We survey subsea pipelines from a ship, and the ship's daily cost makes slow vehicles expensive. We need a tethered, high-speed survey ROV that finishes a line in far fewer days.

1. Volume: one vehicle a year. This is a premium product; performance comes before price.
2. It flies 1 to 10 m above a pipeline at up to 4 m/s and follows its height and course. It can also hover and move sideways.
3. It works in sea water down to 2,000 m, sealed to IP68.
4. It uses our umbilical: 25 mm armoured, breaking load 25 t, four fibres, 4,000 V three-phase at up to 35 A, for 170 kW of shaft power, and separate instrument cores at 3,000 V single-phase, 2 A.
5. It is lifted out of the sea by that umbilical, with the water still inside it. Allow a factor of 2 for waves, and a pull up to 15° to either side.
6. Mass in air, without payload: 4,200 kg.
7. On deck it fits within 6.3 m long, 2.5 m wide and 2.0 m high, and stands unaided.
8. It carries a payload skid of up to 700 kg (in air) underneath, and gives it 10 l/min of oil at 80 bar.
9. It carries our survey set: two multibeam sonars, two side-scan bars 1.26 m long, sub-bottom profiler, Doppler log, inertial unit, three still cameras with six strobes, two line lasers, obstacle sonar, pilot camera and lamps. These keep working while propulsion is stopped.
10. Without power it rises by itself, and it floats level within 3°.
11. At sea, a failed thruster comes off without disturbing the others, and the umbilical can be cut and terminated again without stripping the vehicle.

## Design

## Four metres a second on 170 kW

At 4 m/s the sea presses with ½ × 1,025 × 4² = 8.2 kPa. An octagonal hull 2,000 wide and 1,200 high, with 15° shoulders and bilges, has a frontal area of 2.14 m². From supply to thrust I expect an efficiency of about 0.3.

| Choice | Taken | Alternative, and why it loses |
|---|---|---|
| Hull | Closed, round nose, wedge tail: at a drag coefficient near 0.3, 5.3 kN and about 70 kW | Open frame: at a coefficient near 1, 17.5 kN and about 230 kW, more than the umbilical gives |
| Height at speed | Two tilting fins, 5.6 kN together | Vertical thrusters alone: about 3 kN each at rest, less with the stream across their mouths |
| Deck width | Fins that fold up | Fixed fins within 2.5 m: 250 mm a side, at most 0.16 m² each, where 0.36 m² is wanted |
| Drive | One 170 kW motor, one main pump, hydraulic thrusters | Nine electric thrusters: nine deep-water drives, and still a pump for the skid |

The price of hydraulics is loss: valves and hoses take 80 of the 230 bar at full flow.

## Nine thrusters share one pump

Four thrusters stand at the stern. Two lie in cross tunnels and three in upright ones, so the vehicle can hover and move sideways: at about 3 kN each, the upright ones give 9 kN against 0.2 kN of spare lift, and the cross ones 6 kN.

Each has a 56 cm³ motor. With 150 bar left it gives 56 × 150 / 20π × 0.92 = 123 N m, or 15.5 kW at 1,200 rpm. Cruising asks 5.3 kN × 4 m/s / 0.5 / 4 = 10.6 kW each, which is 84 N m. The rest, 4 × 4.9 kW × 0.5 / 4 m/s = 2.45 kN, is for the drag of umbilical and fins, which isn't worked out yet.

A thruster at full speed takes 67 l/min, and the supply is up to 400 l/min. The four at the stern and one more can run flat out; all nine cannot.

I allow 4 kN of thrust at a stern unit. Two opposed 32009 taper roller bearings take it both ways. The grease between the two shaft seals is open to the sea through 3 mm vents, so the oil seal carries only the motor's case pressure at any depth.

The pylons stand on a 20 mm shelf across the tail. The bolts of upper and lower feet are staggered, so each foot has threads of its own.

## Fins that steer, then fold

Each fin has 0.363 m². At 15° and a lift coefficient of 0.94 it gives 0.94 × 8.2 kPa × 0.363 = 2.8 kN.

- **Tilt:** lift acts about 73 mm ahead of the shaft, so it asks 200 N m. The 20/12 ram gives 4.6 kN × 169 mm = 780 N m at its shortest arm.
- **Fold:** upward lift asks 2.8 kN × 369 mm = 1.03 kN m. The 40/20 ram holds 21.7 kN × 65 mm = 1.4 kN m when the fin is spread.
- **Shaft:** 1.1 kN m on the hollow 49.6 mm journal makes 93 MPa, against 205 MPa for annealed 316; fatigue at its 5 mm fillet is still to be worked out. Shaft and flange are turned in one piece, so this moment crosses no weld into the journal.

Counterbalance valves hold both rams.

## Lifting a hull full of water

I estimate 3,300 kg of trapped water: (4,200 + 3,300) × 2 × 9.81 = 147 kN, so the load case is 150 kN. A swinging arm carries it from the umbilical to a pin between the main girders, above the centre of mass.

Pulled straight, the two 105 × 20 cheeks see 36 MPa. At 15° the side force is 38.8 kN. The cheeks are free for 145 mm above their webs, and bend there: 19.4 kN × 72.5 mm / 7,000 mm³ = 201 MPa, plus 76 MPa direct, makes 277 MPa. Annealed 316 yields near 205 MPa. I return to this below.

## Two thousand metres: resist, balance or float

The pressure is 20.1 MPa. Only electronics that need air go into pressure pods. At the saddle grooves, the thinnest place, a tube sees 2 × 20.1 × 97² / (97² − 83²) = 150 MPa, against 276 MPa for 6061-T6. Motor, transformer, junction box and valve packs are filled with oil and balanced to the sea.

Foam modules, 27 in all, hold 3,123 l: × (1.025 − 0.385) = 2.0 t of lift.

## Making one

At one a year, tooling never pays back. Shapes come from plate, bar and sheet. The exceptions are cast: the propellers, which need only foundry patterns, and the foam modules, which their maker casts to shape.

| Family | Material | Process, and what it asks |
|---|---|---|
| Girders, ribs, trays | aluminium 6061-T6, 12 and 20 mm | laser and saw, welded in a jig; flat parts |
| Nose plating, tunnel liners | aluminium 5052-H32, 3 and 4 mm | laser, rolls, brake; single curvature |
| Hull panels | PP, 12 mm | routed; deck and tail deck laser-cut, the deck bent hot |
| Pods, manifolds, housings | aluminium 6061-T6 | turned, milled |
| Propellers | aluminium A356 | sand cast, bored |
| Stern ducts; tunnel rings | PA6; acetal | turned or routed; acetal, since a ring must not swell in its liner |
| Tow arm, fin structure, shafts | stainless steel 316 | laser, turned, welded |
| Fin shells | ABS | routed halves, bonded |

PP shrinks up to 0.4 % against the frame, so panel screws sit in slots that point to each panel's middle.

Motors, pumps, valves, rams, bearings, seals, foam, cooler and sensors are bought.

## Heat, hoses and cables

With one thruster at full speed and eight throttled, I estimate 130 kW of heat. A 3.5 kW/K sea-water cooler then holds the oil 130 / 3.5 = 37 K above the sea.

The instrument cores feed their own transformer, so sensors run while the motor stands. Hoses for the folding rams pass through the hollow fin shafts. The umbilical's cores lie in a bight ahead of the tow arm, which takes it up as it lies aft.

## Assembly and work on deck

1. Weld the frame; fit and proof-load the tow arm.
2. Fit the thrusters, then the power unit from below.
3. Fit pods, valve packs and belly sensors; then flanks, fins, foam, the remaining skin, the nose with its sensors, side-scan bars and keel rails.
4. Pot the umbilical last, in a loose socket that is drawn up into the arm's head.

## Check against the brief

| Target | Verdict |
|---|---|
| One a year, premium | Suits these processes; not costed |
| 4 m/s, height and course | To be tested; drag coefficient and efficiency are assumptions. Before release the umbilical's drag must be worked out for the length paid out and the ship's speed, and the fins' added |
| 2,000 m, IP68 | To be tested: the pod tube sees 150 MPa, but the end with the connector holes and every other sealed unit need a pressure test |
| Umbilical | Met in bore, power and fibres: 30 mm throat, 170 kW motor at 32 of 35 A, two fibres to each pod. **Thin as a lifting line**: 166 kN with a full skid, against 245 kN breaking load, is a factor of 1.5. Its maker must rate it for that lift before release |
| Lift, straight | To be tested: 36 MPa in the cheeks, 40 with a full skid, but the frame's welds must be proof-loaded |
| Lift at 15° | **Missed in 316**: 277 against 205 MPa, and 277 × 166 / 150 = 307 MPa with a full skid. The arm needs duplex plate and bar, near 450 MPa, before release, and the frame's welds a proof load at 15° too, where one end of the pin takes the whole pull |
| 4,200 kg | **Missed**: about 4,530 kg with hoses, cables and 150 kg of trim lead. The lift case grows to 154 kN, and with a full skid to 166 kN. Before plate is cut, 330 kg must come off, with strength, foam and trim worked out anew, unless the buyer accepts 4,530 kg |
| Deck size | Met, within 6,300 × 2,500 × 2,000: 5,655 long over handles, 2,270 wide with fins folded, 1,750 high over the nose aerial |
| Stands unaided | Met on four pads: the centre of mass, 2,713 behind the nose, lies between those at 1,755 and 3,161. **Open**: landed more than 2° tail down, the lower ducts touch first, so the pads must grow taller before release, by what the buyer's landings ask |
| 700 kg skid | Partly met: eight M12 carry 2.6 kN each on average at 3 g. With the rails' 90 kg of lead off, it must stay under the 81 kg which that lead weighs in water, or it eats into the 20 kg of lift and the vehicle may no longer rise by itself; a heavier skid **needs its own foam** |
| Skid oil | Met at the pump: 10 cm³ × 1,770 rpm = 17.7 l/min at 100 bar, against 10 l/min at 80 bar; that hose and coupling lose less than the 20 bar between is to be tested |
| Survey set, propulsion stopped | Met: two pods at 6.2 A and 230 V draw 2.9 kVA, against 5 kVA from the transformer and 6 kVA from the instrument cores |
| Rises, floats level | Estimated without a skid: 20 kg of lift, within 1°; to be trimmed in water, and again with each skid |
| Thruster change | Met: the others stay, but hull skin comes off first; for the upper stern pair also the guard and stay rods with their anchors, for the tunnels also floats, and for the aft cross tunnel the oil cooler too |
| New termination | Met: besides the socket and its screw, no piece comes off |

One more trade-off: the belly doors open fully only while the vehicle hangs or stands on trestles. Nobody should work under 4.5 t on a hook, so braced trestles must be ready before release. With the doors fully open it stands about 2.2 m high on them, over the 2.0 m, and the buyer must say whether the deck has that room.

None of the changes called for above is in the model yet: its tow arm is still 316, its pads are still 20 mm thick, the 330 kg are still on board, and it has no trestles.

design.py (build123d, millimetres) builds the pieces and their assembly, and ends with product, the parts list, where each made piece names the folder of its shop programs. Its other words: bodies: what moves as one, the first standing still; joins: how the copies of a body hold; joints: a tree, each at 0 in the pose drawn; stops: copies that meet at the end of a range; loops: pins that close a linkage; cables: drawn only; order: each copy with the way it comes from, and how far; show: about six seconds of the product at work; yearly: how many are made in a year; spec: the ratings, loads, sizes and flows of such a product; drives: what moves each axis; tools: tool points with their payload. Part 1 of 7:

FILE: design.py
"""A tethered hydraulic survey ROV. x to port, y aft from the nose, z up from the base line, 140 under the keel."""
import math
from collections import namedtuple
from contextlib import contextmanager
from functools import cache

from build123d import *


def sin(angle):
    return math.sin(math.radians(angle))


def cos(angle):
    return math.cos(math.radians(angle))


def tan(angle):
    return math.tan(math.radians(angle))


# ---------------------------------------------------------------- hull lines
LENGTH, HALF, SPAN = 5582, 1000, 3640
KEEL_Z, DECK_Z = 140, 1340
MID = (KEEL_Z + DECK_Z) / 2
FLAT, CAMBER = 300, 15  # half the width of deck and keel; slope of shoulders and bilges
NOSE_R, NOSE_SLOPE, CHEEK_Y, CHEEK_ANGLE = 425, 20, 830, 15
NOSE_JOINT, COVER_JOINT = 965, 990
TAIL_Y, TAIL_SLOPE, TAIL_R, TAIL_WALL, TAIL_END = 3530, 16.3, 25, 8, 5455
WAIST_Z, WAIST_KNEE, WAIST_END = 820, 4340, 5090  # lower edge of the yellow flank
TONGUE_X, TONGUE_Y = 460, 545  # the yellow brow reaches into the nose cover
BELLY_SEAM, FLANK_SEAM = 475, 665  # the seam between fore and mid flank turns into the tunnel at this height
TOPSIDE_JOINT = 3360  # behind the side scan, since neither half may be longer than the router's table
DECK_BEND = 15  # inside radius between deck and shoulders, which are one sheet
SKIN, SHEET, GAP = 12, 3, 0.5  # plastic panels, nose plating, joint in the plating
BUTT, SIDE_JOINT, SKIN_SLIP = 6, 2, 0.004  # joints across and along the panels; what cold and depth shrink them against the frame, as a share of their size
TUNNEL, LINER = 440, 4
SIDE_TUNNELS = (1535, 3485)
LIFT_TUNNEL, AFT_TUNNEL_Y = (600, 2085), 4390
SLOT_X, SLOT_Y = 115, 2330  # deck slot of the tow arm

# ---------------------------------------------------------------- frame
HEAVY, PLATE = 20, 12
GIRDER_X = 260
BAY_IN, BAY_OUT = GIRDER_X + HEAVY / 2, HALF - SKIN - PLATE  # the wing bays lie between girder and side frame
BAY_X, BAY_WIDTH, WELL = (BAY_IN + BAY_OUT) / 2, BAY_OUT - BAY_IN, GIRDER_X - HEAVY / 2
FORE_RIB, MID_RIB, AFT_RIB, TAIL_RIB = 1810, 2570, 3216, 4050
BOW_Y = NOSE_JOINT - HEAVY / 2
RIM, WINDOW_R = 70, 30
CAP_WIDTH, CAP_ROWS, CAP_HOLES, CAP_END = 80, 22, (170, 345, 520), 30  # butt straps under the panel seams
EDGE_HOLE = 690  # the deck's screw in each rib's edge, from the crease outward
BAR_WIDTH, TAIL_BARS, BAR_HOLES = 60, (4220, 4850, 5170), (430, 520, 930)
POST_Y, POST_SIDE = 5330, 40
SHELF_Y, GIRDER_END = 5215, 5400
ANODE_PITCH, ANODE_STRAP = 230, 5
ANODE_SCREWS = [(way * ANODE_PITCH / 2, 0) for way in (-1, 1)]
ANODES = {"Nose shelf": (560, 890), "Wing collar": (430, 2440), "Tail shelf": (430, 5255)}  # bolted under these plates, on each side
TRAY_Z, POD_TRAY_Z, SENSOR_FLOOR_Z, SLOT_FLOOR_Z = 400, 450, 240, 978  # top faces
BED_Y, BED_LENGTH, BED_Z, BED_BOLTS = 2460, 660, 190, (-290, -145, 0, 145, 290)
BILGE_EDGE, KEEL_SLOT = 680, 25  # the fore bilge panels drain through a slot beside the keel
NOSE_RIB_X, SONAR_BACK = 290, 60

# ---------------------------------------------------------------- screws: ISO 261 pitches, ISO 273 medium holes
PITCH = {4: 0.7, 5: 0.8, 6: 1, 8: 1.25, 10: 1.5, 12: 1.75, 16: 1.5, 18: 1.5, 20: 2.5, 33: 2}  # M16, M18 and M33 are fine, for ports
CLEAR = {4: 4.5, 5: 5.5, 6: 6.6, 8: 9, 10: 11, 12: 13.5, 16: 17.5, 20: 22}
STUD = {16: 11.5, 18: 12.5, 33: 16}  # ISO 6149-3 stud ends
PORT_CONES, CONE_ANGLE = {18: (19.8, 2.4), 33: (35.4, 3.1)}, 15  # ISO 6149-1: the seat of a stud's O-ring, across and deep
SINK = 2.24  # ISO 10642 head
FLANK_SCREWS = {  # y, z
    "fore top": [(1085, 1115), (1840, 1115), (2540, 1115), (TOPSIDE_JOINT - 35, 1100), (1085, 855), (1780, 855), (2540, 855), (3190, 855)],
    "aft top": [(TOPSIDE_JOINT + 35, 1100), (4015, 855), (4530, 985), (4530, 840), (5020, 845), (5020, 700), (5380, 764)],
    "fore": [(990, 785), (990, 575), (990, 375), (1175, 785), (1785, 575), (1785, 375)],
    "mid": [(1835, 785), (1835, 575), (1835, 375), (2090, 785), (2620, 785), (3190, 785), (3190, 575), (3190, 375), (2620, 365)],
    "aft": [(3242, 790), (3242, 575), (3242, 375), (3780, 785), (4015, 785), (4015, 560), (4015, 465), (4340, 440), (4530, 720), (4875, 600)]}
HAND_HOLES = ((3485, 425, 0), (3795, 555, 15))  # y, z, tilt
DECK_SCREW_Y, DECK_MIDDLE = 1010, 2400  # the deck's foremost screws; the point toward which it shrinks
KEEL_SCREWS = {"fore": (1010, 1400, 1770), "aft": (1850, 2090, 2850, 3170, 3480)}
TAIL_SCREWS, TAIL_DECK_ROWS = (80, 560, 1150, 1700), (80, 1150)  # along the slope, over the girders: under the tail, and on top
STRIP_WIDTH, STRIP_T, DECK_STRIP, SLOT_STRIP = 50, 6, (2220, 3500), (10, 665)  # chafing strips; the slot's counts down the slope
DECK_VENT, DECK_VENT_Y = (300, 40), 1140  # air leaves the bow by this slot as the hull goes under
STRIP_SCREWS = (-0.46, -0.15, 0.15, 0.46)  # shares of a strip's length
FLANK_PORT, FLANK_PORTS = 32, ((2680, 1040), (2656, 984), (2704, 984))  # three ways through topside and frame, ahead of the side scan

# ---------------------------------------------------------------- bilge doors: the mid and aft bilge panels hang on hinges along the chine
DOOR_HINGES = {"mid": (1915, 2510, 3110), "aft": (3290, 3950)}
DOOR_PIN, DOOR_PIN_D, DOOR_SWING = (970, 317), 8, 90  # x and z of the pins, their diameter and the swing
DOOR_EDGE, BLOCK_PROUD = 642, 10  # the doors end short of the chine, and a block of each hinge bridges that slot
LEAF_WIDTH, LEAF_T, LEAF_MARGIN, KNUCKLE_R, KNUCKLE_WIDTH, KNUCKLE_PLAY, KNUCKLE_HEEL = 60, 10, 10, 11, 28, 0.3, 15
LEAF_PITCH, DOOR_LEAF_ROWS, FLANK_LEAF_ROWS = 32, (622, 590), (351, 377)  # three screws in each leaf, the odd one away from the pin; the leaves lie inside

# ---------------------------------------------------------------- nose
SEAM_DROP, SEAM_STEP, COVER_GAP, SEAM_NOTCH = 160, (460, 625), 0.1, (26, 14)  # the gap in degrees; the notch in the cover's front corners
STRAP_WIDTH, STRAP_T = 70, 6
RIVET_OFF, RIVET_PITCH = 20, 56
BAND_ANGLES, BAND_RIVET = (-7, 4), -3
BANDS = {"Port band": (-95, 765, 160), "Starboard band": (-765, -255, 140)}  # from, to, pitch of the rivets
LAMP_X, LAMP_SLOT, LAMP_ANGLES, LAMP_AIM = (455, 557, 659), 80, (38, 54), 50
PILOT_SLOT, PILOT_ANGLES, PILOT_DROP = 140, (31, 54), 20
SHADE_ROOT, SHADE_FLARE, SHADE_WALL = 146, 13, 3  # the pilot camera's hood begins outside the plating, and widens
SHADE_POINT, SHADE_BROW, SHADE_CHIN = (28, 238), 178, 158  # it runs out in a point on each side, against the lamps' glare: up, and ahead; its reach above and below
SONAR_X, SONAR_SLOT, SONAR_ANGLES, SONAR_AIM = -175, 136, (-4, 12), 4
ARRAY_D, ARRAY_DEEP = 235, 120
ARRAY_AT, WHIP_AT = 80, 240  # up the brow from the end of the rounding
STROBE_X, STROBE_Y, STROBE_D, STROBE_H, STROBE_HOLE, STROBE_OUT = (120, 565, 795), 795, 140, 150, 164, 32
LASER_X, LASER_D, LASER_HOLE = 680, 36, (110, 42)
CLOCK_D, CLOCK_AT = 4, {"Line laser": 10, "Pilot camera": 25, "Obstacle sonar": 25, "Positioning array": 50}  # a pin beside its screw sets each one's heading
NOSE_BAR_R, NOSE_BAR_WIDTH = 280, 70  # the sensor bars' faces, from the nose's axis
SHELL_SCREWS, CHIN_SCREWS, COVER_SCREWS, BROW_SCREWS = (10, 37, 68), (125, 250, 375), (-12, -60), (320, 500)
CHEEK_SCREWS, TEMPLE_SCREWS, FACET_SCREWS = (390, 550), (610, 830, 1110), (70, 380, 690)
HANDLE_X, HANDLE_ANGLE, HANDLE_WIDTH, HANDLE_REACH, HANDLE_ROD, HANDLE_BEND = 570, 12, 135, 78, 12, 20
HANDLE_BASE, HANDLE_BOLTS, TAIL_HANDLE = (160, 30, 6), 45, (960, 1245)

# ---------------------------------------------------------------- thrusters: z along the shaft, 0 at the duct's mouth
STERN_X, STERN_RISE = 700, 282
STERN = dict(outer=252.5, bore=213, length=208, bolts=238, tip=210, lip=10, edge=4)
NOZZLE_EXIT, NOZZLE_EDGE = 238, 4  # behind the propeller a stern duct thins from both sides to its trailing edge: mean radius, thickness
NOZZLE_FLANKS = {"bore": (12, 50), "outer": (-9, 350)}  # each side's taper, and the radius that blends it in
TUNNEL_UNIT = dict(outer=216.5, bore=193, length=150, bolts=205, tip=190, lip=5, edge=4)
SEAT_WIDTH, SEAT_LIP = 24, 14  # the four strips in a liner that carry a tunnel thruster's ring
FLANGE_Z, FLANGE_T, FLANGE_D, FLANGE_SQUARE, MOTOR_PILOT, MOTOR_PCD = -90, 20, 190, 150, 125, 160  # ISO 3019-2, 125 B4
HOUSING_D, HOUSING_END, HOUSING_FLAT = 110, 30, 53
BLEED_Z, BLEED_D, HUB_ANODE, HUB_ANODE_Z, HUB_ANODE_PITCH = 20, 3, (28, 70, 20), -22, 36  # on the housing's two free flats
BEARING_BORE, BEARING_OD, BEARING_T, BEARING_Z = 45, 75, 20, (-60, 16)  # ISO 355 32009, backs of the outer rings
INNER_SHOULDER, OUTER_SHOULDER = 53, 66  # the diameters against which the rings lie
SHAFT_SEAT, HOUSING_SEAT = BEARING_BORE + 0.02, BEARING_OD - 0.03  # m6 and N7
SEAL_BORE, SEAL_OD, SEAL_W, OIL_SEAL_Z = 45, 60, 7, 22  # DIN 3760; the oil's seal goes in from the oil side, against the cap's web
SLEEVE_BORE, SLEEVE_LENGTH, SLEEVE_GROOVE = 40, 30, (17.5, 22, 26)  # both lips run on a wear sleeve, which the propeller's nut clamps and an O-ring seals
VENT_Z, VENT_D = 34, 3  # the grease between the seals lies open to the sea's pressure, so that the outer lip only keeps silt out
CAP_T, CAP_PCD, CAP_GROOVE, SHIM = 14, 92, (35, 23.5, 27.5), (OUTER_SHOULDER, 74.8, 1)  # the shim is peeled to set the bearings' end play
STUB_D, SOCKET_Z = 30, (-77, -12)  # the motor's shaft and its socket
HUB_D, HUB_BORE, HUB_LENGTH, HUB_Z = 76, 30, 74, 52
THRUST_WASHER = (31, 56, 4)  # ISO 7089 M30, between the wear sleeve and the cast hub
NUT_WASHER = (21, 44, 8)  # DIN 7349 M20; it bridges the hub's bore under the nut, which is drawn to 80 N m
KEY_W, KEY_H, KEY_L, KEY_DEEP, KEY_HUB = 8, 7, 56, 4, 3.3  # DIN 6885
PROPELLER_PITCH, BLADE_EDGE, BLADE_FILLET, HUB_DRAFT = 360, 1.6, 3, 1.5
BLADE_ROWS = ((0.12, 23, 11.5), (0.29, 33, 9), (0.52, 56, 6), (0.76, 70, 4), (0.9, 66, 3.2), (1.02, 52, 2.6))  # share of the tip radius, half width, half thickness
VANE_ROOT, VANE_TIP, VANE_ROUND, VANE_BACK = 62, 52, 8, 2
PYLON_FOOT, PYLON_T, PYLON_ROUND = 135, 40, 19
SHOE_HALF, SHOE_BOLT = 10, 10
FOOT_SIZE, FOOT_Z = (190, 150), -79
FOOT_BOLTS = [(way * u, way * v) for u, v in ((78, 45), (-50, 35)) for way in (1, -1)]  # staggered, so that the foot that lies upside down under the shelf has threads of its own
FOOT_DOWEL, FOOT_DOWELS = (10, 40), [(-64, 0), (64, 0)]  # they stay in the shelf, and stand out of both its faces
MOTOR_BEND, PORT_X, PORT_Y, PORT_Z = 40, 30, -112, -305
MOTOR_SECTIONS = ((0, FLANGE_Z - FLANGE_T, 0, 132, 132), (-11, -146, 14, 138, 150), (-35, -180, 24, 142, 156), (-68, -225, 34, 142, 148),
                  (-89, -261, MOTOR_BEND, 134, 132), (-96, -275, MOTOR_BEND, 104, 98))  # of the case: y, z, tilt, width, height
MOTOR_ROUND, MOTOR_POCKET = 0.36, (34, 55)  # its corners, as a share of the width; the pockets of its four bolts, across and deep
RING_SCREW_Z, RING_SCREWS, HOSE_SLOT = 75, (45, 135, 225, 315), (104, 40)
LIFT_THRUSTER_Z, AFT_THRUSTER_Z = 780, 820
GUARD_Y, GUARD_Z, EYE_REACH, EYE_W, STAY_Y, STAY_X = 3960, -41, 30, 20, 5340, 45
ROD_D = {"Guard rod": 25, "Stay rod": 20}
ANCHOR_LEG, ANCHOR_WALL, ANCHOR_LENGTH, ANCHOR_EYE, ANCHOR_BOLTS = 45, 5, 44, 30, (28, 12)
ANCHOR_SLEEVE, LOOSE_HOLE, GUARD_TOE = (6.4, 12, SKIN), 18, 3925  # the anchors stand on sleeves on the frame, and the skin is free round them

# ---------------------------------------------------------------- fins: x outboard from the flank, about the tilt axis
FIN_Y, FIN_Z, TILT, FOLD = 2353, 635, 15, 90
FIN_PLATE, FIN_PLATE_DROP, FIN_PLATE_BOLTS = 235, 12, 100
TRUNNION_D, TRUNNION_LENGTH, TRUNNION_PCD = 50, 150, 120
BUSH_OD, BUSH_LENGTH, BUSH_FLANGE = 60, 40, 6
ROOT_T, ROOT_HALF, ROOT_TOP, RIB_T, LEVER = 20, 265, 38, 20, 175
SHAFT_FLANGE, SHAFT_FILLET, WELD_BEVEL = 160, 5, 4  # the shaft's own flange is the middle of the root plate, and carries all the lugs
POST_D, POST_STUB = 36, 32  # the stub is welded into the root plate from both faces
HINGE_X, HINGE_Y, HINGE_Z, HINGE_R = BUSH_FLANGE + ROOT_T, 40, 56, 16
FORK, LUG_T, RAM_LUG, PIN_D, PIN_LENGTH = 51, 15, 40, 16, 55
CLIPS = {16: (15.2, 1, 1.1, 2.2, 3.7), 20: (19, 1.2, 1.3, 2.6, 4), 50: (47, 2, 2.15, 5.1, 6.9)}  # DIN 471: groove, thickness, groove's width, width, lugs
FOIL_X, TIP_T = HINGE_X + RIB_T, 6
FOIL_END = SPAN / 2 - HALF - TIP_T
ROOT_CHORD, ROOT_NOSE, TIP_CHORD, TIP_NOSE, FOIL_THICK, FOIL_TAIL = 635, -253, 310, -123, 0.16, 0.003
TIP_PLATE, TIP_PLATE_Y, TIP_SCREWS, TIP_BOLTS = (400, 100), 20, ((-80, 10), (80, 8)), ((-18, 0), (18, 0))
SPAR_Y, SPAR_T, SPAR_PLAY = 58, 12, 0.3  # the folding ram and its banjos pass between the spars
SPAR_STEPS = ((160, 37.5), (395, 29), (FOIL_END + 20, 16))  # end and depth of the spars' pockets
FOIL_POCKETS = [(end, SPAR_Y + SPAR_T / 2 + SPAR_PLAY, depth) for end, depth in SPAR_STEPS] + [(290, 18, 36), (165, 18, 41)]  # end, half width, depth; the last two let the ram swing
Ram = namedtuple("Ram", "bore rod stroke tube closed pin neck ports")  # ports: from the base eye
RAMS, RAM_EYE = {"Tilt": Ram(20, 12, 100, 30, 245, 20, 40, (60, 190)), "Fold": Ram(40, 20, 110, 48, 254, PIN_D, 20, (42, 180))}, 19.6
RAM_BOSS, RAM_PORT, BANJO = (16, 5), (10, 1, 8), (16, 13, 22)  # a port's boss; its thread, pitch and depth; a banjo's ring, height and reach
FOLD_EYE, FOLD_BASE = (HINGE_X + RAM_LUG, -8), (HINGE_X + RAM_LUG + RAMS["Fold"].closed + 3, 0)
TILT_RAM_X, TILT_BASE = -44, -(RAMS["Tilt"].closed + RAMS["Tilt"].stroke / 2)
RAM_POST_D, RAM_POST_PCD = 72, 50

# ---------------------------------------------------------------- tow point, keel rails, outside sensors
TOW_Y, TOW_Z, TOW_RANGE, TOW_PIN = 2713, 1065, (-80, 40), 80
TOW_CHEEK, TOW_CHEEK_T, TOW_GAP, TOW_ARM = 105, 20, 80, 415
TOW_HUB, TOW_HUB_LENGTH = 120, 212  # a tube through both cheeks sets the bushes far apart, against a side lead
TOW_WEB_TOP, CORE_WAY, CORE_WAY_Z = 270, 40, 105  # from the pin: two webs box the arm from hub to deck, and the cores leave through the front one
CORE_BIGHT = (TOW_Y - 195, TOW_Z + 65, TOW_Z - 25)  # ahead of the arm the cores lie in a bight, which it takes up as it lies down aft: y, top and bottom
TOW_EYE, TOW_FLARE, TOW_BUSH, TOW_BUSH_LENGTH, KEEPER_D, KEEPER_T = 160, 180, 90, 40, 96, 8
BULLET_D, BULLET_LENGTH, BULLET_ARCH, UMBILICAL = 170, 300, 35, 25
BELL_R, SIDE_LEAD = 400, 15  # the bullet's bore opens in a bell, on which the umbilical bends as far as the ship rolls at recovery
SOCKET_D, SOCKET_SPAN, SOCKET_SCREW_Z = 78, (78, 190), 120  # the socket lies loose in the bullet, so that it is poured mouth up on deck
POTTING = ((32, SOCKET_SPAN[0]), (20, SOCKET_SPAN[1]))  # the cone in which the armour's wires are spread and potted: radius, height
STOP_D, STOP_REACH = 40, 200  # the bar that stops the arm forward
BUFFER, BUFFER_STUD = (100, 90), 16  # aft the bullet falls on a rubber buffer: across, high, and the length of its M12 stud
RAIL_X, RAIL_W, RAIL_T, RAIL_TOP, RAIL_Y, RAIL_BOLTS, RAIL_RAKE = 362, 120, 30, 172, (1640, 3286), 28, 45
RAIL_BORE, PAYLOAD_HOLES = (18, 11), (2085, 2660, 2820, 2980)  # the screws' heads lie sunk; M12 threads for a skid or the payload's hangers
PAD, PAD_Y, PAD_RAMP, PAD_ROUND = (124, 170, 20), (1755, 3161), 10, 15  # the end pads, on which the vehicle stands
PAD_SCREWS, PAD_BORE = (-55, 0), (15, 12)  # the pads wear, and come off with four sunk screws
PAD_Z = RAIL_TOP - RAIL_T - PAD[2]
TRIM_WEIGHT, TRIM_THREAD, TRIM_Y = (104, 96, 138), 24, (1903, 2275, 2435)  # lead that stands on the rails, inside the hull
NOSE_TRIM_AT, NOSE_TRIM_X = (490, 335), (-195, -65, 65, 195)  # more lead, on a bar in the nose, brings the centre of mass under the tow pin
TRANSMITTER, TRANSMITTER_AT = (745, 122, 35), (1385, 625)  # length, width, standing out; y, and across the bilge
RECEIVER, RECEIVER_AT = (145, 410, 8), (1378, 300)
RECEIVER_SCREWS = [(RECEIVER_AT[0] + side * 110, u) for side in (-1, 1) for u in (183, 493)]  # they hold the middle of the fore bilge panel
BILGE_POST_D, STRINGER_H, STRINGER_U = 24, 40, (46, 536)  # posts for those screws, and two stringers on the sonar plate that bears them
SCAN_SIZE, SCAN_AT, SCAN_CABLE, GROMMET_D = (1260, 112, 60), (3435, 1055), (4235, 1060), 30
SCAN_BRACKETS, SCAN_BRACKET_WIDTH, SCAN_STAND, SCAN_BOLTS = 4, 30, 18, 35  # evenly spaced, one at each end; they stand the bar off the topside
SCAN_LUG, SCAN_GUSSET, SCAN_HANGER = (62, 10), (40, 88), 51  # the lug over the bar, reach and thickness; its gusset's reach and top; its screw, out from the flank
SCAN_PLUGS = ((30, 32), (-30, 22))  # up from the bar's middle, and out from its back
CAMERA_AT, CAMERA_D, BILGE_DRAINS = (880, 2968), 90, ((2797, 590), (2881, 590), (3155, 590))
WHIP_X, WHIP_Y = 195, 3900

# ---------------------------------------------------------------- inside
POD_D, POD_WALL, POD_BORE, POD_LENGTH, POD_AT, POD_PCD = 200, 17, 170, 480, (670, 1175), 185
LID_T, LID_SPIGOT, LID_GROOVES, PLUG_PCD, INNER_PCD = 25, 25, ((82.5, -19, -15), (82.5, -10, -6)), 120, 52
PLUGS = {"lamps": 15, "strobes": 45, "nose": 75, "multibeam": 105, "side scan": 135, "valve pack": 165, "camera": 50, "keel": 130, "power": 250, "fibre": 290}  # angles on a pod's head
SHARED_OUTLETS = {"camera": "strobes", "keel": "multibeam"}  # these two stand on the inner circle, and take their 24 V from a neighbour's switch
CONNECTORS = {"power": "Mains inlet", "lamps": "Lamp outlet", "fibre": "Fibre connector"}  # each has a shell of its own; the rest carry 24 V and data, all on the same pins
CHASSIS, CHASSIS_T, CHASSIS_DROP, CHASSIS_LIP, CHASSIS_BOLTS = (130, 400), 15, 8, 40, (-50, -17, 17, 50)  # the plate leads the supply's 60 W to the head, 26 K warmer than this
EARTH_RINGS = {4: (4.3, 8.5, 0.8, 7, 4), 10: (10.5, 22, 3, 16, 10)}  # hole, ring, thickness, reach and diameter of the barrel
POD_EARTH, FRAME_EARTHS = (47, 360), [(side * 98, 2605) for side in (1, -1)]
SADDLE, SADDLE_BOLTS, SADDLE_PITCH = (260, 120, 30), 115, 300
RESERVOIR_AT, RESERVOIR_LENGTH = (680, 3880), 540
PACK_AT, MANIFOLD, MANIFOLD_BOLTS = (590, 2905), (440, 290, 120), (180, 95)
VALVES, VALVE_PITCH, VALVE_H, VALVE_LENGTH = 7, 50, 46, 210
SANDWICH_H, CARTRIDGE = 45, (22, 180)  # the plate under each ram valve, and its two counterbalance cartridges: across, end to end
# ISO 4401-03-02, from the middle of the pattern, x across the spool: the screws stand 31 apart at one end and 32.5 at the other
VALVE_BOLTS = [(side * half, y) for half, y in ((15.5, -20.25), (16.25, 20.25)) for side in (-1, 1)]
VALVE_PT, VALVE_AB, VALVE_PORT = (10.4, 1.25), (-7.55, 9.95), 7.5
GALLERY, GALLERY_Y, GALLERY_DEEP, GALLERY_SPLAY, GALLERY_PORT = 25, 32, 92, 19, (33, 19)  # P and T lean apart, away from the A and B drillings
WORK_DEEP, WORK_BORE, WORK_PORT = (26, 64), (14, 112), (18, 14.5)  # ports: thread and its depth
HOOD_WALL, HOOD_ROOF, HOOD_FLANGE, HOOD_INSIDE, HOOD_PORT_Z = 10, 15, 15, (380, 230, 100), 89
HOOD_SEAL, HOOD_GROOVE = (390, 240, 20), (4, 2.4)  # the O-ring's centre line; its groove
BOARD, BOARD_HOLES, BOARD_T, BOARD_LIFT, POD_BOARD_LIFT = (170, 120), (75, 50), 1.6, 60, 10
TERMINAL_PITCH, OUTLET_PITCH, MIDDLE_POSTS = 18, 13, (27, 45)
PUMP_TERMINALS, SENSOR_TERMINAL = (-17, -26), 25  # across a valve board's ends: the two pumps' coils; pressure at the same end, stroke at the other
MOTOR_D, MOTOR_LENGTH, MOTOR_AXIS, MOTOR_FEET = 400, 800, 225, (190, 270)
BOXES = {"Junction box": (2725, 250), "Transformer": (3035, 300)}  # y, length
BOX_WIDTH, BOX_HEIGHT, BOX_EARS = 380, 280, (215, 80)
NAV_X, NAV_Y, NAV_D, KEEL_CAMERA_Y, PROFILER_Y, PROFILER_D = 122, 1130, 170, 1320, 1580, 340
POT_X, POT_Y, POT_D = (-165, 0, 165), (3800, 3955), 104
COOLER, COOLER_HEADER, COOLER_Y, COOLER_TOP = (470, 280, 100), 50, 3480, 285
WATER_X, WATER_Z, WATER_D, WATER_SPIGOT, WATER_OUT_Y = 170, 250, 50, 25, 3450  # sea water goes in at the cooler's starboard end, and out through the keel at its port end
WATER_PUMP_Y, VOLUTE, VOLUTE_Z, WATER_BELL, WATER_MOTOR = 3110, (150, 50), 170, 130, 50  # the pump hangs on the aft web, with its bell over the keel's strainer
WATER_PUMP_BOLTS, STRAINER, STRAINER_PITCH = [(way * 40 - WATER_X, VOLUTE_Z + VOLUTE[1] / 2) for way in (-1, 1)], (70, 12), 20
COOLER_LUGS = [COOLER_Y + way * (COOLER[1] / 2 + 20) for way in (-1, 1)]
GAUGE_X, GAUGE_D = 175, 50  # depth gauge and sound velocity probe, beside the keel's camera
EAR, CAN_FLANGE = 18, 10  # from a flanged unit's wall to its screws; its flange
FILL_AT, FILL_PITCH, FILL_HEIGHT = (964, *HAND_HOLES[0][:2]), 34, 50  # three couplings a side stand in the flank's hand hole
FILL_NOSE, FILL_STUD, FILL_TAIL = 34, 16, 36
COUPLINGS = {"Supply coupling": (22, 20), "Return coupling": (27, 25), "Fill coupling": (22, 14)}  # flats and nose: no two of the port panel take the same hose
FOAM_DENSITY = 0.385  # g/cm3, cast syntactic foam for 2000 m
TIE_GAP, TIE_SEAT, TIE_THREAD, TIE_TOP, NOSE_SHELF_Z = 14, 50, 18, 20, 700
WELL_X, SHORT_BEARER, HUNG = (SLOT_X + HEAVY + WELL) / 2, WELL - SLOT_X - HEAVY, 2 * MID - TRAY_Z + PLATE  # a hung float is drawn as it would lie turned over
FLOAT_GAP, LINER_GAP = SKIN + 8, 9  # from the hull's lines; round a liner, over the heads of its screws
# A float is one casting, ordered from a maker of syntactic foam, that stands on its base and is held by tie rods.
# Its lobes and notches (x0, x1, y0, y1, bottom) rise to the hull's lines, as it does itself.
Float = namedtuple("Float", "x0 x1 y0 y1 base litres tie_x ties rods lobes notches", defaults=[(), ()])
FLOATS = {
    "Nose float": Float(300, 865, 335, 940, NOSE_SHELF_Z, 217, 560, (450, 820), (450, 450), [(300, 700, FLOAT_GAP, 335, NOSE_SHELF_Z)]),
    "Bow float": Float(275, 971, 1050, 1795, 985, 169, BAY_X, (1350, 1720), (250, 250), [(395, 971, 1050, 1300, 705)]),
    "Fin float": Float(275, 971, 1825, 2525, MID + PLATE / 2, 149, BAY_X, (2365, 2480), (480, 480), [], [(270, 372, 1820, 1900, MID)]),
    "Mid float": Float(275, 971, 2615, 3200, 680, 236, BAY_X, (2700, 3110), (550, 550), [(325, 860, 2735, 3075, 645), (335, 971, 3145, 3200, 515)]),
    "Quarter float": Float(275, 971, 3231, 4035, 985, 196, BAY_X, (3300, 3670), (180, 180), [(395, 971, 3715, 4035, 655), (275, 395, 3715, 4035, 800)], [(667, 697, GUARD_TOE - 5, 4040, 0)]),
    "Aft float": Float(390, 971, 4065, 4185, 420, 56, BAY_X, (4125,), (700,), [(275, 390, 4065, 4150, 560)]),
    "Tail float": Float(390, 971, 4255, 4805, 580, 182, BAY_X, (4320, 4700), (480, 400), [(390, 945, 4255, 4285, 0), (390, 945, 4355, 4665, 0), (390, 935, 4735, 4805, 0), (275, 390, 4255, 4480, 650)]),
    "Corner float": Float(773, 971, 4885, 5120, 620, 12, BAY_OUT - SHORT_BEARER / 2, (5010,), (250,)),
    "Mid bilge float": Float(345, 828, 2585, 3170, HUNG, 42, PACK_AT[0], (2740, 3070), (150, 150)),
    "Aft bilge float": Float(345, 850, 3260, 4030, HUNG, 52, PACK_AT[0], (3355, 3530), (150, 150)),
    "Fore well float": Float(140, 245, 2765, 3201, SLOT_FLOOR_Z + HEAVY, 18, WELL_X, (2900,), (320,), [(140, 245, 2585, 2765, 1120)]),
    "Aft well float": Float(140, 245, 3231, 3875, 1060, 15, WELL_X, (3735,), (180,), [], [(WELL_X - 16, WELL_X + 16, 3480, 3880, 1200)]),
    "Bow centre float": Float(-245, 245, 970, 1795, 985, 152, 0, (1350, 1720), (350, 350), [(-245, 245, 970, 1090, 700)]),
    "Mid centre float": Float(-245, 245, 1825, 2325, 780, 188, 0, (1900, 2250), (550, 550),
                              [(-150, 150, 1935, 2215, 625), (-110, 110, 2325, 2500, 645), (-245, -140, 2325, 2555, 690), (140, 245, 2325, 2555, 690)], [(-140, 140, 2325, 2555, 975)]),
    "Tail centre float": Float(-245, 245, 4725, 5210, 600, 95, 0, (4770, 4900), (350, 320), [(-245, 245, 4665, 4725, 0), (-245, 245, 4440, 4665, 750)])}


# ---------------------------------------------------------------- planes of the hull, port side, z outward
def station(y):
    return Plane(origin=(0, y, 0), x_dir=(1, 0, 0), z_dir=(0, -1, 0))


def buttock(x):
    return Plane(origin=(x, 0, 0), x_dir=(0, 1, 0), z_dir=(1, 0, 0))


def level(z):
    return Plane(origin=(0, 0, z))


def on_nose(x, angle, radius=NOSE_R):
    """The plane that touches the nose's rounding; the angle counts downward from straight ahead."""
    out = Vector(0, -cos(angle), -sin(angle))
    return Plane(origin=Vector(x, NOSE_R, MID) + out * radius, x_dir=(1, 0, 0), z_dir=out)


FLANK, DECK = buttock(HALF), level(DECK_Z)
KEEL = Plane(origin=(0, 0, KEEL_Z), x_dir=(-1, 0, 0), z_dir=(0, 0, -1))
SHOULDER = Plane(origin=(FLAT, 0, DECK_Z), x_dir=(cos(CAMBER), 0, -sin(CAMBER)), z_dir=(sin(CAMBER), 0, cos(CAMBER)))
BILGE = Plane(origin=(FLAT, 0, KEEL_Z), x_dir=(0, 1, 0), z_dir=(sin(CAMBER), 0, -cos(CAMBER)))
TAIL = Plane(origin=(0, TAIL_Y, DECK_Z), x_dir=(1, 0, 0), z_dir=(0, sin(TAIL_SLOPE), cos(TAIL_SLOPE)))
UNDERTAIL = Plane(origin=(0, TAIL_Y, KEEL_Z), x_dir=(-1, 0, 0), z_dir=(0, sin(TAIL_SLOPE), -cos(TAIL_SLOPE)))
ROUNDING = 90 - NOSE_SLOPE
BROW, CHIN = on_nose(0, -ROUNDING), on_nose(0, ROUNDING)
CHEEK = Plane(origin=(HALF, CHEEK_Y, 0), x_dir=(sin(CHEEK_ANGLE), cos(CHEEK_ANGLE), 0), z_dir=(cos(CHEEK_ANGLE), -sin(CHEEK_ANGLE), 0))
NOSE_AXIS = Axis((0, NOSE_R, MID), (1, 0, 0))
UPSIDE_DOWN = Pos(0, 0, 2 * MID) * Rot(0, 180, 0)
DIAGONALS = (45, 135, 225, 315)
UP, DOWN = (Align.CENTER, Align.CENTER, Align.MIN), (Align.CENTER, Align.CENTER, Align.MAX)


def corner(a, b, c):
    """The point that three planes share."""
    (p, u), (q, v), (r, w) = [(k.origin.dot(k.z_dir), k.z_dir) for k in (a, b, c)]
    return (v.cross(w) * p + w.cross(u) * q + u.cross(v) * r) / u.dot(v.cross(w))


def flat(plane, point):
    local = plane.to_local_coords(Vector(point))
    return local.X, local.Y


def facet(plane, *bounds):
    """The corners of a face in its own plane, from the planes that bound it in turn."""
    return [flat(plane, corner(plane, a, b)) for a, b in zip(bounds, bounds[1:] + bounds[:1])]


def under(plane, depth=SKIN):
    return plane.offset(-depth)


def beside(plane, joint=SIDE_JOINT):
    """A neighbouring panel's inner face, with room for the joint."""
    return plane.offset(-SKIN - joint / 2 * sin(CAMBER))


def spot(plane, x, y):
    """Where a plumb line at x, y meets the plane, in the plane's coordinates."""
    return flat(plane, corner(plane, buttock(x), station(y)))


def at(plane, u=0, v=0, w=0):
    return Location(plane) * Pos(u, v, w)


def other(place):
    """The starboard place of a piece that is its own mirror image in x, or of a mirrored piece."""
    p = Plane(place)
    return Location(Plane(origin=(-p.origin.X, p.origin.Y, p.origin.Z), x_dir=(p.x_dir.X, -p.x_dir.Y, -p.x_dir.Z), z_dir=(-p.z_dir.X, p.z_dir.Y, p.z_dir.Z)))


def flipped(place):
    """The starboard place of a flat plate, which is turned over."""
    return other(place) * Rot(0, 180, 0)


def both(*places):
    return [*places, *map(other, places)]


def opposite(plane):
    return Plane(other(Location(plane)))


def quad(x, y):
    return [(i * x, j * y) for i in (-1, 1) for j in (-1, 1)]


def ring(diameter, angles):
    return [(diameter / 2 * cos(a), diameter / 2 * sin(a)) for a in angles]


# ---------------------------------------------------------------- features that many pieces share
def shape(points, mode=Mode.ADD, radius=0):
    """A polygon, with all its corners rounded if a radius is given."""
    area = sum(a[0] * b[1] - a[1] * b[0] for a, b in zip(points, [*points[1:], points[0]]))
    with BuildSketch() as outline:
        Polygon(*(points if area > 0 else points[::-1]), align=None)
        if radius:
            fillet(outline.vertices(), radius)
    add(outline.sketch, mode=mode)


def windows(*boxes, radius=WINDOW_R):
    for u0, u1, v0, v1 in boxes:
        with Locations(((u0 + u1) / 2, (v0 + v1) / 2)):
            RectangleRounded(u1 - u0, v1 - v0, radius, mode=Mode.SUBTRACT)


def holes(points, diameter):
    if points:
        with Locations(*points):
            Circle(diameter / 2, mode=Mode.SUBTRACT)


def bored(places, diameter, depth):
    with Locations(*places):
        Cylinder(diameter / 2, depth, align=DOWN, mode=Mode.SUBTRACT)


def tapped(places, size, depth):
    """Blind threads, with their tap drill three pitches deeper."""
    bored(places, size, depth)
    bored(places, round(size - PITCH[size] + 0.01, 1), depth + 3 * PITCH[size])


def seal_cones(places, size):
    """The mouth of an ISO 6149-1 port."""
    wide, deep = PORT_CONES[size]
    with Locations(*places):
        Cone(wide / 2 - deep * tan(CONE_ANGLE), wide / 2, deep, align=DOWN, mode=Mode.SUBTRACT)


def sunk(places, size, depth):
    with Locations(*places):
        CounterSinkHole(CLEAR[size] / 2, SINK * size / 2, depth, 90)


def broken(profile, edge=0.5):
    """A turned profile (r, z), listed anticlockwise, with its square outside corners chamfered; a third number is a corner's own chamfer."""
    points = []
    for before, here, after in zip(profile[-1:] + profile[:-1], profile, profile[1:] + profile[:1]):
        a, b, c = (Vector(*p[:2]) for p in (before, here, after))
        into, onward = (b - a).normalized(), (c - b).normalized()
        size = here[2] if len(here) > 2 else edge
        square = into.cross(onward).Z > 0.99 and here[0] > 0 and size
        points += [b - into * size, b + onward * size] if square else [b]
    return [(round(p.X, 4), round(p.Y, 4)) for p in points]


def turned(profile, grooves=()):
    """Revolves a profile about z; grooves are (root radius, from, to)."""
    with BuildSketch(Plane.XZ) as half:
        Polygon(*broken(profile), align=None)
        for root, z0, z1 in grooves:
            with Locations((root, z0)):
                Rectangle(20, z1 - z0, align=Align.MIN, mode=Mode.SUBTRACT)
    revolve(half.sketch, Axis.Z)


def mirrored(part):
    return mirror(part, Plane.YZ)


def inside(plane, places):
    """Places on the vehicle, as a piece that lies in that plane sees them."""
    return [Location(plane).inverse() * place for place in places]


# ================================================================ frame: 6061 plate, welded in a jig
def make_girder():
    plane = buttock(GIRDER_X)
    with BuildPart() as girder:
        with BuildSketch():
            shape(facet(plane, station(NOSE_JOINT), under(KEEL), under(UNDERTAIL), station(GIRDER_END), under(TAIL), under(DECK)))
            shape([(BED_Y + u * (BED_LENGTH / 2 + 1), z) for u, z in ((-1, 0), (1, 0), (1, BED_Z), (-1, BED_Z))], Mode.SUBTRACT)
            with Locations((SHELF_Y, MID)):
                Rectangle(400, HEAVY + 0.4, align=(Align.MIN, Align.CENTER), mode=Mode.SUBTRACT)
            holes([(y, MID) for y in SIDE_TUNNELS], TUNNEL + 2 * LINER + 6)
            windows((1020, 1270, 470, 930), (1020, 1750, 1020, 1265), (1020, 1750, 270, 420), (1870, 2510, 260, 700), (1870, 2510, 815, 1265),
                    (2625, 3160, 404, 640), (2625, 3160, 710, 930), (2625, 3160, 1000, 1265), (2850, 3160, 215, 345),
                    (3270, 3700, 1020, 1210), (3270, 3700, 410, 475), (3590, 3720, 410, 520), (3760, 4000, 420, 930), (3370, 3590, 270, 360))
            shape(facet(plane, station(4110), level(MID + 40), station(4720), under(TAIL, RIM + SKIN)), Mode.SUBTRACT, WINDOW_R)
            windows((4110, 4680, 600, MID - 40))
        extrude(amount=HEAVY / 2, both=True)
        edge = [at(DECK, GIRDER_X, DECK_SCREW_Y, -SKIN)]
        edge += [at(KEEL, -GIRDER_X, y, -SKIN) for row in KEEL_SCREWS.values() for y in row]
        edge += [at(slope, side * GIRDER_X, v, -SKIN) for slope, side, rows in ((TAIL, 1, TAIL_DECK_ROWS), (UNDERTAIL, -1, TAIL_SCREWS)) for v in rows]
        tapped(inside(plane, edge), 8, 18)
        tapped(inside(plane, on(at(DECK), STRIPS["Deck strip"][2], -SKIN)), 6, 16)
        tapped(inside(plane, [Pos(GIRDER_X, BED_Y + y, BED_Z) * Rot(180, 0, 0) for y in BED_BOLTS]), 10, 25)
    return girder.part


def lever_slot():
    """The curved slot in which a fin's lever post swings."""
    with Locations((FIN_Y, FIN_Z)):
        SlotArc(Edge.make_circle(LEVER, start_angle=268 - TILT, end_angle=272 + TILT), POST_D + 6, mode=Mode.SUBTRACT)


FIN_PLATE_SCREWS = [(u * FIN_PLATE_BOLTS, v * FIN_PLATE_BOLTS - FIN_PLATE_DROP) for u in (-1, 0, 1) for v in (-1, 1)]
SCAN_ROW = [(SCAN_SIZE[0] - SCAN_BRACKET_WIDTH) * (k / (SCAN_BRACKETS - 1) - 0.5) for k in range(SCAN_BRACKETS)]
SCAN_HOLES = [(SCAN_AT[0] + u, SCAN_AT[1] + way * SCAN_BOLTS) for u in SCAN_ROW for way in (-1, 1)]


def leaf_screws(hinges, rows):
    return [point for y in hinges for point in ((y - LEAF_PITCH / 2, rows[0]), (y + LEAF_PITCH / 2, rows[0]), (y, rows[1]))]


DOOR_LEAF_SCREWS, FLANK_LEAF_SCREWS = ({door: leaf_screws(hinges, rows) for door, hinges in DOOR_HINGES.items()} for rows in (DOOR_LEAF_ROWS, FLANK_LEAF_ROWS))
FLANK_TOP = corner(under(FLANK), under(SHOULDER), station(0)).Z


def make_side_frame():
    with BuildPart() as frame:
        with BuildSketch():
            shape(facet(FLANK, station(NOSE_JOINT), level(2 * MID - FLANK_TOP), under(UNDERTAIL), station(TAIL_END), under(TAIL), level(FLANK_TOP)))
            holes([(y, MID) for y in SIDE_TUNNELS], TUNNEL + 2 * LINER + 0.4)
            windows((1025, 1275, 475, 750), (1120, 1750, 1005, 1100), (1120, 1300, 830, 940), (1870, 2200, 530, 705), (1870, 2500, 830, 1085),
                    (2620, 3160, 420, 645), (2660, 3140, 700, 935), (2880, 3140, 990, 1085), (3330, 3640, 402, 475), (3745, 3985, 420, 750), (3745, 3985, 820, 940),
                    (3300, 3580, 1005, 1075), (3700, 3980, 1005, 1085), (4100, 4490, 610, 950), (4570, 4960, 650, 830))
            holes([(FIN_Y, FIN_Z)], 156)
            lever_slot()
            holes([SCAN_CABLE], GROMMET_D)
            holes(FLANK_PORTS, FLANK_PORT)
            holes(sum(FLANK_SCREWS.values(), SCAN_HOLES), 8)
            holes(sum(FLANK_LEAF_SCREWS.values(), []), CLEAR[6])
            holes([(FIN_Y + u, FIN_Z + v) for u, v in FIN_PLATE_SCREWS], 10)
            holes([(FIN_Y + TILT_BASE + u, FIN_Z - LEVER + v) for u, v in ring(RAM_POST_PCD, DIAGONALS)], 8)
        extrude(amount=PLATE / 2, both=True)
    return frame.part


def shoulder_at(u, y, depth=0):
    return at(SHOULDER, u, y, -depth)


def bilge_at(u, y, depth=0):
    return at(BILGE, y, u, -depth)


DECK_CREASE = corner(under(DECK), under(SHOULDER), station(0))


def round_under_deck(outline):
    """The corner of a rib that lies in the deck's bend."""
    fillet(outline.vertices().sort_by_distance((DECK_CREASE.X, DECK_CREASE.Z))[0], DECK_BEND)


def bay_rib(strap):
    """A rib between girder and side frame, with a land for the keel rail; its lower edge takes a butt strap, or a door's screw."""
    plane, land = station(0), buttock(RAIL_X + RAIL_W / 2)
    with BuildPart() as rib:
        with BuildSketch() as outline:
            shape(facet(plane, buttock(BAY_IN), level(RAIL_TOP), land, under(BILGE), buttock(BAY_OUT), under(SHOULDER), under(DECK)))
            round_under_deck(outline)
            shape(facet(plane, buttock(BAY_IN + 20), under(BILGE, RIM + SKIN), buttock(BAY_OUT - 45), under(SHOULDER, RIM + SKIN)), Mode.SUBTRACT, WINDOW_R)
            if strap:
                u0, u1 = CAP_HOLES[0] - CAP_END - GAP, CAP_HOLES[-1] + CAP_END + GAP
                shape([flat(plane, bilge_at(u, 0, depth).position) for u, depth in ((u0, 0), (u1, 0), (u1, SKIN + PLATE), (u0, SKIN + PLATE))], Mode.SUBTRACT)
        extrude(amount=HEAVY / 2, both=True)
        tapped(inside(plane, [shoulder_at(EDGE_HOLE, 0, SKIN)] + ([] if strap else [bilge_at(CAP_HOLES[0], 0, SKIN)])), 8, 18)
        tapped(inside(plane, [Pos(RAIL_X + side * RAIL_BOLTS, 0, RAIL_TOP) * Rot(180, 0, 0) for side in (-1, 1)]), 10, 25)
    return rib.part


def make_wing_rib():
    return bay_rib(True)


def make_mid_rib():
    return bay_rib(False)


TAIL_RIB_TOP = corner(under(TAIL), station(TAIL_RIB + HEAVY / 2), buttock(0)).Z


def make_tail_rib():
    plane, top = station(TAIL_RIB), TAIL_RIB_TOP
    with BuildPart() as rib:
        with BuildSketch():
            shape(facet(plane, buttock(BAY_IN), level(2 * MID - top), under(BILGE), buttock(BAY_OUT), under(SHOULDER), level(top)))
            windows((BAY_IN + 20, BAY_OUT - 45, TRAY_Z + 4, top - RIM), radius=15)
        extrude(amount=HEAVY / 2, both=True)
        tapped(inside(plane, [shoulder_at(EDGE_HOLE, TAIL_RIB, SKIN)]), 8, 18)
    return rib.part


def make_butt_strap():
    with BuildPart() as strap:
        with BuildSketch():
            Rectangle(CAP_HOLES[-1] - CAP_HOLES[0] + 2 * CAP_END, CAP_WIDTH)
            holes([(u - CAP_HOLES[1], side * CAP_ROWS) for u in CAP_HOLES for side in (-1, 1)], 8)
        extrude(amount=PLATE / 2, both=True)
    return strap.part

def cross_web(bottom, top, notch, window, bolts=()):
    """A web between the girders; the notch takes the walls of the deck slot."""
    with BuildPart() as web:
        with BuildSketch():
            with Locations((0, (bottom + top) / 2)):
                Rectangle(2 * WELL, top - bottom)
            if notch:
                with Locations((0, notch)):
                    Rectangle(2 * (SLOT_X + HEAVY), 500, align=(Align.CENTER, Align.MIN), mode=Mode.SUBTRACT)
            if window:
                windows((-WELL + 30, WELL - 30, *window))
            holes(bolts, CLEAR[8])
        extrude(amount=HEAVY / 2, both=True)
    return web.part


def make_fore_web():
    return cross_web(KEEL_Z + SKIN, DECK_Z - SKIN, None, (KEEL_Z + SKIN + RIM, DECK_Z - SKIN - RIM))


def make_lift_web():
    return cross_web(MID + 20, DECK_Z - SKIN, SLOT_FLOOR_Z, None)


def make_aft_web():
    return cross_web(KEEL_Z + SKIN, DECK_Z - SKIN, SLOT_FLOOR_Z, (KEEL_Z + SKIN + RIM, MID + 60), WATER_PUMP_BOLTS)


def make_tail_web():
    return cross_web(2 * MID - TAIL_RIB_TOP, TAIL_RIB_TOP, SLOT_FLOOR_Z - PLATE, (TRAY_Z + 10, MID + 140))


def facet_screws(plane_at):
    return [plane_at(u, BOW_Y) for u in FACET_SCREWS if plane_at is bilge_at or u > TONGUE_X - FLAT]


SHELL_RING = [*facet_screws(bilge_at), *[at(FLANK, BOW_Y, z) for z in CHEEK_SCREWS], at(KEEL, -GIRDER_X + 20, BOW_Y)]
COVER_RING = [*facet_screws(shoulder_at), *[at(FLANK, BOW_Y, z) for z in TEMPLE_SCREWS]]


def make_bow_bulkhead():
    plane, step = station(BOW_Y), buttock(TONGUE_X + 2 * SHEET)
    with BuildPart() as bulkhead:
        with BuildSketch() as outline:
            shape(facet(plane, buttock(0), under(KEEL, SHEET), under(BILGE, SHEET), under(FLANK, SHEET), under(SHOULDER, SHEET), step, under(SHOULDER), under(DECK)))
            round_under_deck(outline)
            shape(facet(plane, buttock(NOSE_RIB_X + 45), under(BILGE, 150), under(FLANK, RIM), under(SHOULDER, RIM + SKIN)), Mode.SUBTRACT, WINDOW_R)
            mirror(about=Plane.YZ)
            windows((-WELL + 30, WELL - 30, KEEL_Z + 150, DECK_Z - SKIN - RIM))
        extrude(amount=HEAVY / 2, both=True)
        tapped(inside(plane, [place * Pos(0, 0, -SHEET) for place in both(*SHELL_RING, *COVER_RING)]), 6, 16)
    return bulkhead.part


SHELL_RIB_SCREWS = [at(on_nose(NOSE_RIB_X, a)) for a in SHELL_SCREWS] + [at(CHIN, NOSE_RIB_X, -v) for v in CHIN_SCREWS]
COVER_RIB_SCREWS = [at(on_nose(NOSE_RIB_X, a)) for a in COVER_SCREWS]
BROW_RIB_SCREWS = [at(BROW, NOSE_RIB_X, v) for v in BROW_SCREWS]


def make_nose_rib():
    plane, aft = buttock(NOSE_RIB_X), station(NOSE_JOINT - HEAVY)
    step = Plane(origin=corner(BROW, station(TONGUE_Y - SHEET), plane), z_dir=BROW.y_dir)
    low, high = (Plane(origin=p.origin, z_dir=p.y_dir) for p in (CHIN, BROW))
    with BuildPart() as rib:
        with BuildSketch():
            shape(facet(plane, low, under(CHIN, SHEET), under(KEEL, SHEET), aft, under(DECK), under(BROW), step, under(BROW, SHEET), high))
            with Locations((NOSE_R, MID)):
                Circle(NOSE_R - SHEET)
            for slope, z in ((CHIN, NOSE_SHELF_Z - 40), (BROW, NOSE_SHELF_Z + 30)):
                shape(facet(plane, station(NOSE_R - 130), under(slope, 2 * RIM + 40), station(NOSE_JOINT - HEAVY - 50), level(z)), Mode.SUBTRACT, WINDOW_R)
            with Locations(Pos(*flat(plane, on_nose(0, LAMP_AIM, NOSE_BAR_R - PLATE / 2).origin)) * Rot(0, 0, LAMP_AIM)):
                Rectangle(PLATE + 0.4, NOSE_BAR_WIDTH + 0.4, mode=Mode.SUBTRACT)
        extrude(amount=PLATE / 2, both=True)
        tapped(inside(plane, [place * Pos(0, 0, -SHEET) for place in SHELL_RIB_SCREWS + COVER_RIB_SCREWS] + [place * Pos(0, 0, -SKIN) for place in BROW_RIB_SCREWS]), 6, 16)
    return rib.part


def tie_holes(name):
    return [(FLOATS[name].tie_x, y) for y in FLOATS[name].ties]


def anode_holes(plate):
    return [(ANODES[plate][0] + u, ANODES[plate][1] + v) for u, v in ANODE_SCREWS]


def make_nose_shelf():
    f, plane = FLOATS["Nose float"], level(0)
    with BuildPart() as plate:
        with BuildSketch():
            shape(facet(plane, buttock(NOSE_RIB_X + PLATE / 2), station(f.y0), under(CHEEK, 35), under(FLANK, 35), station(NOSE_JOINT - HEAVY)))
            windows((f.x0 + 50, f.x1 - 50, f.ties[0] + 50, f.ties[1] - 50))
            holes(tie_holes("Nose float"), 12)
            holes(anode_holes("Nose shelf"), 8)
        extrude(amount=HEAVY / 2, both=True)
    return plate.part


def flat_bar(length, width, thick, drilled, diameter, off_centre=(), pins=()):
    with BuildPart() as bar:
        with BuildSketch():
            Rectangle(length, width)
            holes([(x, 0) for x in drilled] + list(off_centre), diameter)
            holes(pins, CLOCK_D)
        extrude(amount=-thick)
    return bar.part


def make_lamp_bar():
    return flat_bar(2 * LAMP_X[-1] + 80, NOSE_BAR_WIDTH, PLATE, [side * x for x in LAMP_X for side in (-1, 1)], CLEAR[10], [(0, -PILOT_DROP)], [(CLOCK_AT["Pilot camera"], -PILOT_DROP)])


def make_sensor_bar():
    return flat_bar(2 * NOSE_RIB_X - PLATE, NOSE_BAR_WIDTH, PLATE, (0, SONAR_X), CLEAR[10], pins=[(CLOCK_AT["Positioning array"], 0), (SONAR_X + CLOCK_AT["Obstacle sonar"], 0)])


def make_trim_bar():
    return flat_bar(2 * NOSE_RIB_X - PLATE, BAR_WIDTH, HEAVY, NOSE_TRIM_X, CLEAR[10])


def make_tail_bar():
    return flat_bar(BAY_WIDTH, BAR_WIDTH, HEAVY, [x - BAY_X for x in BAR_HOLES], 8)


def make_wing_bearer():
    return flat_bar(BAY_WIDTH, BAR_WIDTH, HEAVY, [0], 12)


def make_short_bearer():
    return flat_bar(SHORT_BEARER, BAR_WIDTH, HEAVY, [0], 12)


def make_centre_bearer():
    return flat_bar(2 * WELL, BAR_WIDTH, HEAVY, [0], 12)


STROBE_ARM = (NOSE_JOINT - HEAVY - STROBE_Y + 30, 60, PLATE, 50)  # reach, leg, wall, width


def make_strobe_bracket():
    reach, leg, wall, width = STROBE_ARM
    with BuildPart() as bracket:
        with BuildSketch():
            shape([(0, 0), (reach, 0), (reach, wall), (wall, wall), (wall, leg), (0, leg)])
        extrude(amount=width / 2, both=True)
        bored([Pos(reach - 30, 0) * Rot(90, 0, 0)], CLEAR[10], wall)
        bored([Pos(reach - 30, 0, CLOCK_AT["Line laser"]) * Rot(90, 0, 0)], CLOCK_D, wall)
    return bracket.part


def make_slot_wall():
    plane = buttock(SLOT_X)
    with BuildPart() as wall:
        with BuildSketch():
            shape(facet(plane, station(SLOT_Y), level(SLOT_FLOOR_Z), station(AFT_TUNNEL_Y - 196), under(TAIL), under(DECK)))
            holes([(TOW_Y, TOW_Z)], TOW_PIN + 0.2)  # the pin stands still in it
        extrude(amount=HEAVY / 2, both=True)
    return wall.part


def tray(x0, x1, y0, y1, openings=(), threads=(), plain=()):
    """A level plate in the frame; threads and plain holes are (points, diameter)."""
    with BuildPart() as plate:
        with BuildSketch():
            shape([(x0, y0), (x1, y0), (x1, y1), (x0, y1)])
            windows(*openings, radius=20)
            for points, diameter in (*threads, *plain):
                holes(points, diameter)
        extrude(amount=PLATE / 2, both=True)
    return plate.part


def ears(x, y, diameter, angles=(90, 270)):
    return [(x + u, y + v) for u, v in ring(diameter + 2 * EAR, angles)]


def saddle_bolts(x, y):
    return [(x + u, y + v) for u, v in quad(SADDLE_PITCH / 2, SADDLE_BOLTS)]


BOX_SCREWS = {name: [(u, y + v) for u, v in quad(*BOX_EARS)] for name, (y, _) in BOXES.items()}
CORE_Y, CORE_X, CORE_PLUG = TOW_Y - 88, (-42, 0, 42), (32, 30)  # the umbilical's motor, instrument and fibre plugs stand up through the lift deck: across, high


def make_lift_deck():
    return tray(-WELL, WELL, MID_RIB + HEAVY / 2, AFT_RIB - HEAVY / 2, [(CORE_X[0] - 24, CORE_X[-1] + 24, CORE_Y - 24, CORE_Y + 24)], [(sum(BOX_SCREWS.values(), FRAME_EARTHS), 10)])


BUFFER_Y = TOW_Y + (SLOT_FLOOR_Z + BUFFER[1] - TOW_Z) * tan(-TOW_RANGE[0]) + BULLET_D / 2 / cos(TOW_RANGE[0]) + BUFFER[0] / 2  # the lying bullet touches its front edge


def make_slot_floor():
    return tray(-SLOT_X - HEAVY, SLOT_X + HEAVY, AFT_RIB + HEAVY / 2, AFT_TUNNEL_Y - TUNNEL / 2 - LINER - 2, threads=[([(0, BUFFER_Y)], 12)])


def make_pod_tray():
    x, y = POD_AT
    return tray(BAY_IN, BAY_OUT, y - 140, y + 140, [(x - 110, x + 110, y - 100, y + 100), (BAY_IN + 30, x - 190, y - 100, y + 100)], [(saddle_bolts(x, y), 10)])


def make_valve_tray():
    x, y = PACK_AT
    return tray(BAY_IN, BAY_OUT, y - 190, y + 190, [(x - 140, x + 140, y - 140, y + 140)], [(ears(*CAMERA_AT, CAMERA_D), 8), (tie_holes("Mid bilge float"), 12)],
                [([(x + u, y + v) for u, v in quad(*MANIFOLD_BOLTS)], CLEAR[10]), ([CAMERA_AT], CAMERA_D + 2)])


def make_oil_tray():
    x, y = RESERVOIR_AT
    return tray(BAY_IN, BAY_OUT, FILL_AT[1] - 150, TAIL_RIB - HEAVY / 2, [(x - 110, x + 110, y - 100, y + 100), *[(x0, x1, FILL_AT[1] - 110, y - 170) for x0, x1 in ((310, 560), (620, 850))]],
                [(saddle_bolts(x, y), 10), (tie_holes("Aft bilge float"), 12)])


KEEL_UNITS = {"Doppler log": (NAV_X, NAV_Y, NAV_D, DIAGONALS), "Inertial unit": (-NAV_X, NAV_Y, NAV_D, DIAGONALS),
              "Still camera": (0, KEEL_CAMERA_Y, CAMERA_D, (0, 180)), "Sub-bottom profiler": (0, PROFILER_Y, PROFILER_D, DIAGONALS),
              "Depth gauge": (GAUGE_X, KEEL_CAMERA_Y, GAUGE_D, (90, 270)), "Sound velocity probe": (-GAUGE_X, KEEL_CAMERA_Y, GAUGE_D, (90, 270))}
POTS = [(x, y) for y in POT_Y for x in POT_X]
POT_EARS = (45, 225)


def make_sensor_floor():
    return tray(-WELL, WELL, NOSE_JOINT, FORE_RIB - HEAVY / 2, threads=[(ears(*unit), 8) for unit in KEEL_UNITS.values()], plain=[([(x, y)], d + 2) for x, y, d, _ in KEEL_UNITS.values()])


def make_filter_floor():
    return tray(-WELL, WELL, POT_Y[0] - 85, TAIL_RIB - HEAVY / 2, threads=[(ears(x, y, POT_D, POT_EARS), 8) for x, y in POTS], plain=[(POTS, POT_D + 2)])


def make_wing_collar():
    return tray(BAY_IN, BAY_OUT, FORE_RIB + HEAVY / 2, MID_RIB - HEAVY / 2, [(860, BAY_OUT - 30, 1870, 2260), (BAY_IN + 15, BAY_IN + 80, FORE_RIB - 30, 1930)], [(tie_holes("Fin float"), 12), (anode_holes("Wing collar"), 8)], [([LIFT_TUNNEL], TUNNEL)])


def make_tail_collar():
    return tray(-WELL, WELL, AFT_TUNNEL_Y - 270, AFT_TUNNEL_Y + 270, plain=[([(0, AFT_TUNNEL_Y)], TUNNEL)])


def around(size, centre, reach):
    """Four screws on a transducer's ears."""
    return [(centre[0] + u, centre[1] + v) for u, v in quad(size[0] / 2 + reach[0], size[1] / 2 + reach[1])]


TRANSMITTER_EARS, RECEIVER_EARS = (14, -30), (14, -40)


def make_sonar_plate():
    (y, u), wide = RECEIVER_AT, RECEIVER[0] / 2 + 60
    return tray(NOSE_JOINT, FORE_RIB - HEAVY / 2, 40, BILGE_EDGE + 10, [(1010, y - wide, 90, 530), (y + wide, 1760, 90, 530)],
                [(around(TRANSMITTER, TRANSMITTER_AT, TRANSMITTER_EARS) + around(RECEIVER, RECEIVER_AT, RECEIVER_EARS), 8)], [([RECEIVER_AT, TRANSMITTER_AT], 40)])


def make_sonar_stringer():
    return flat_bar(FORE_RIB - HEAVY / 2 - NOSE_JOINT, PLATE, STRINGER_H, (), 0)


def make_bilge_post():
    with BuildPart() as post:
        Cylinder(BILGE_POST_D / 2, SONAR_BACK - SKIN, align=DOWN)
        tapped([(0, 0)], 8, 18)
    return post.part


DUCT_Y = LENGTH - STERN["length"]
SHELF_DOWELS = [(side * STERN_X + u, DUCT_Y + FOOT_Z + v) for side in (-1, 1) for u, v in FOOT_DOWELS]


def make_tail_shelf():
    with BuildPart() as shelf:
        with BuildSketch():
            shape([(-BAY_OUT, SHELF_Y), (BAY_OUT, SHELF_Y), (BAY_OUT, TAIL_END), (-BAY_OUT, TAIL_END)])
            holes([flat(level(0), bolt.position) for place in STERN_PLACES for bolt in on(place * FOOT_SEAT, FOOT_BOLTS)], 12)  # their wire inserts are not drawn
            holes(SHELF_DOWELS, FOOT_DOWEL[0])
            windows((-200, 200, SHELF_Y + 60, TAIL_END - 60))
            holes(pairs(anode_holes("Tail shelf")), 8)
        extrude(amount=HEAVY / 2, both=True)
    return shelf.part
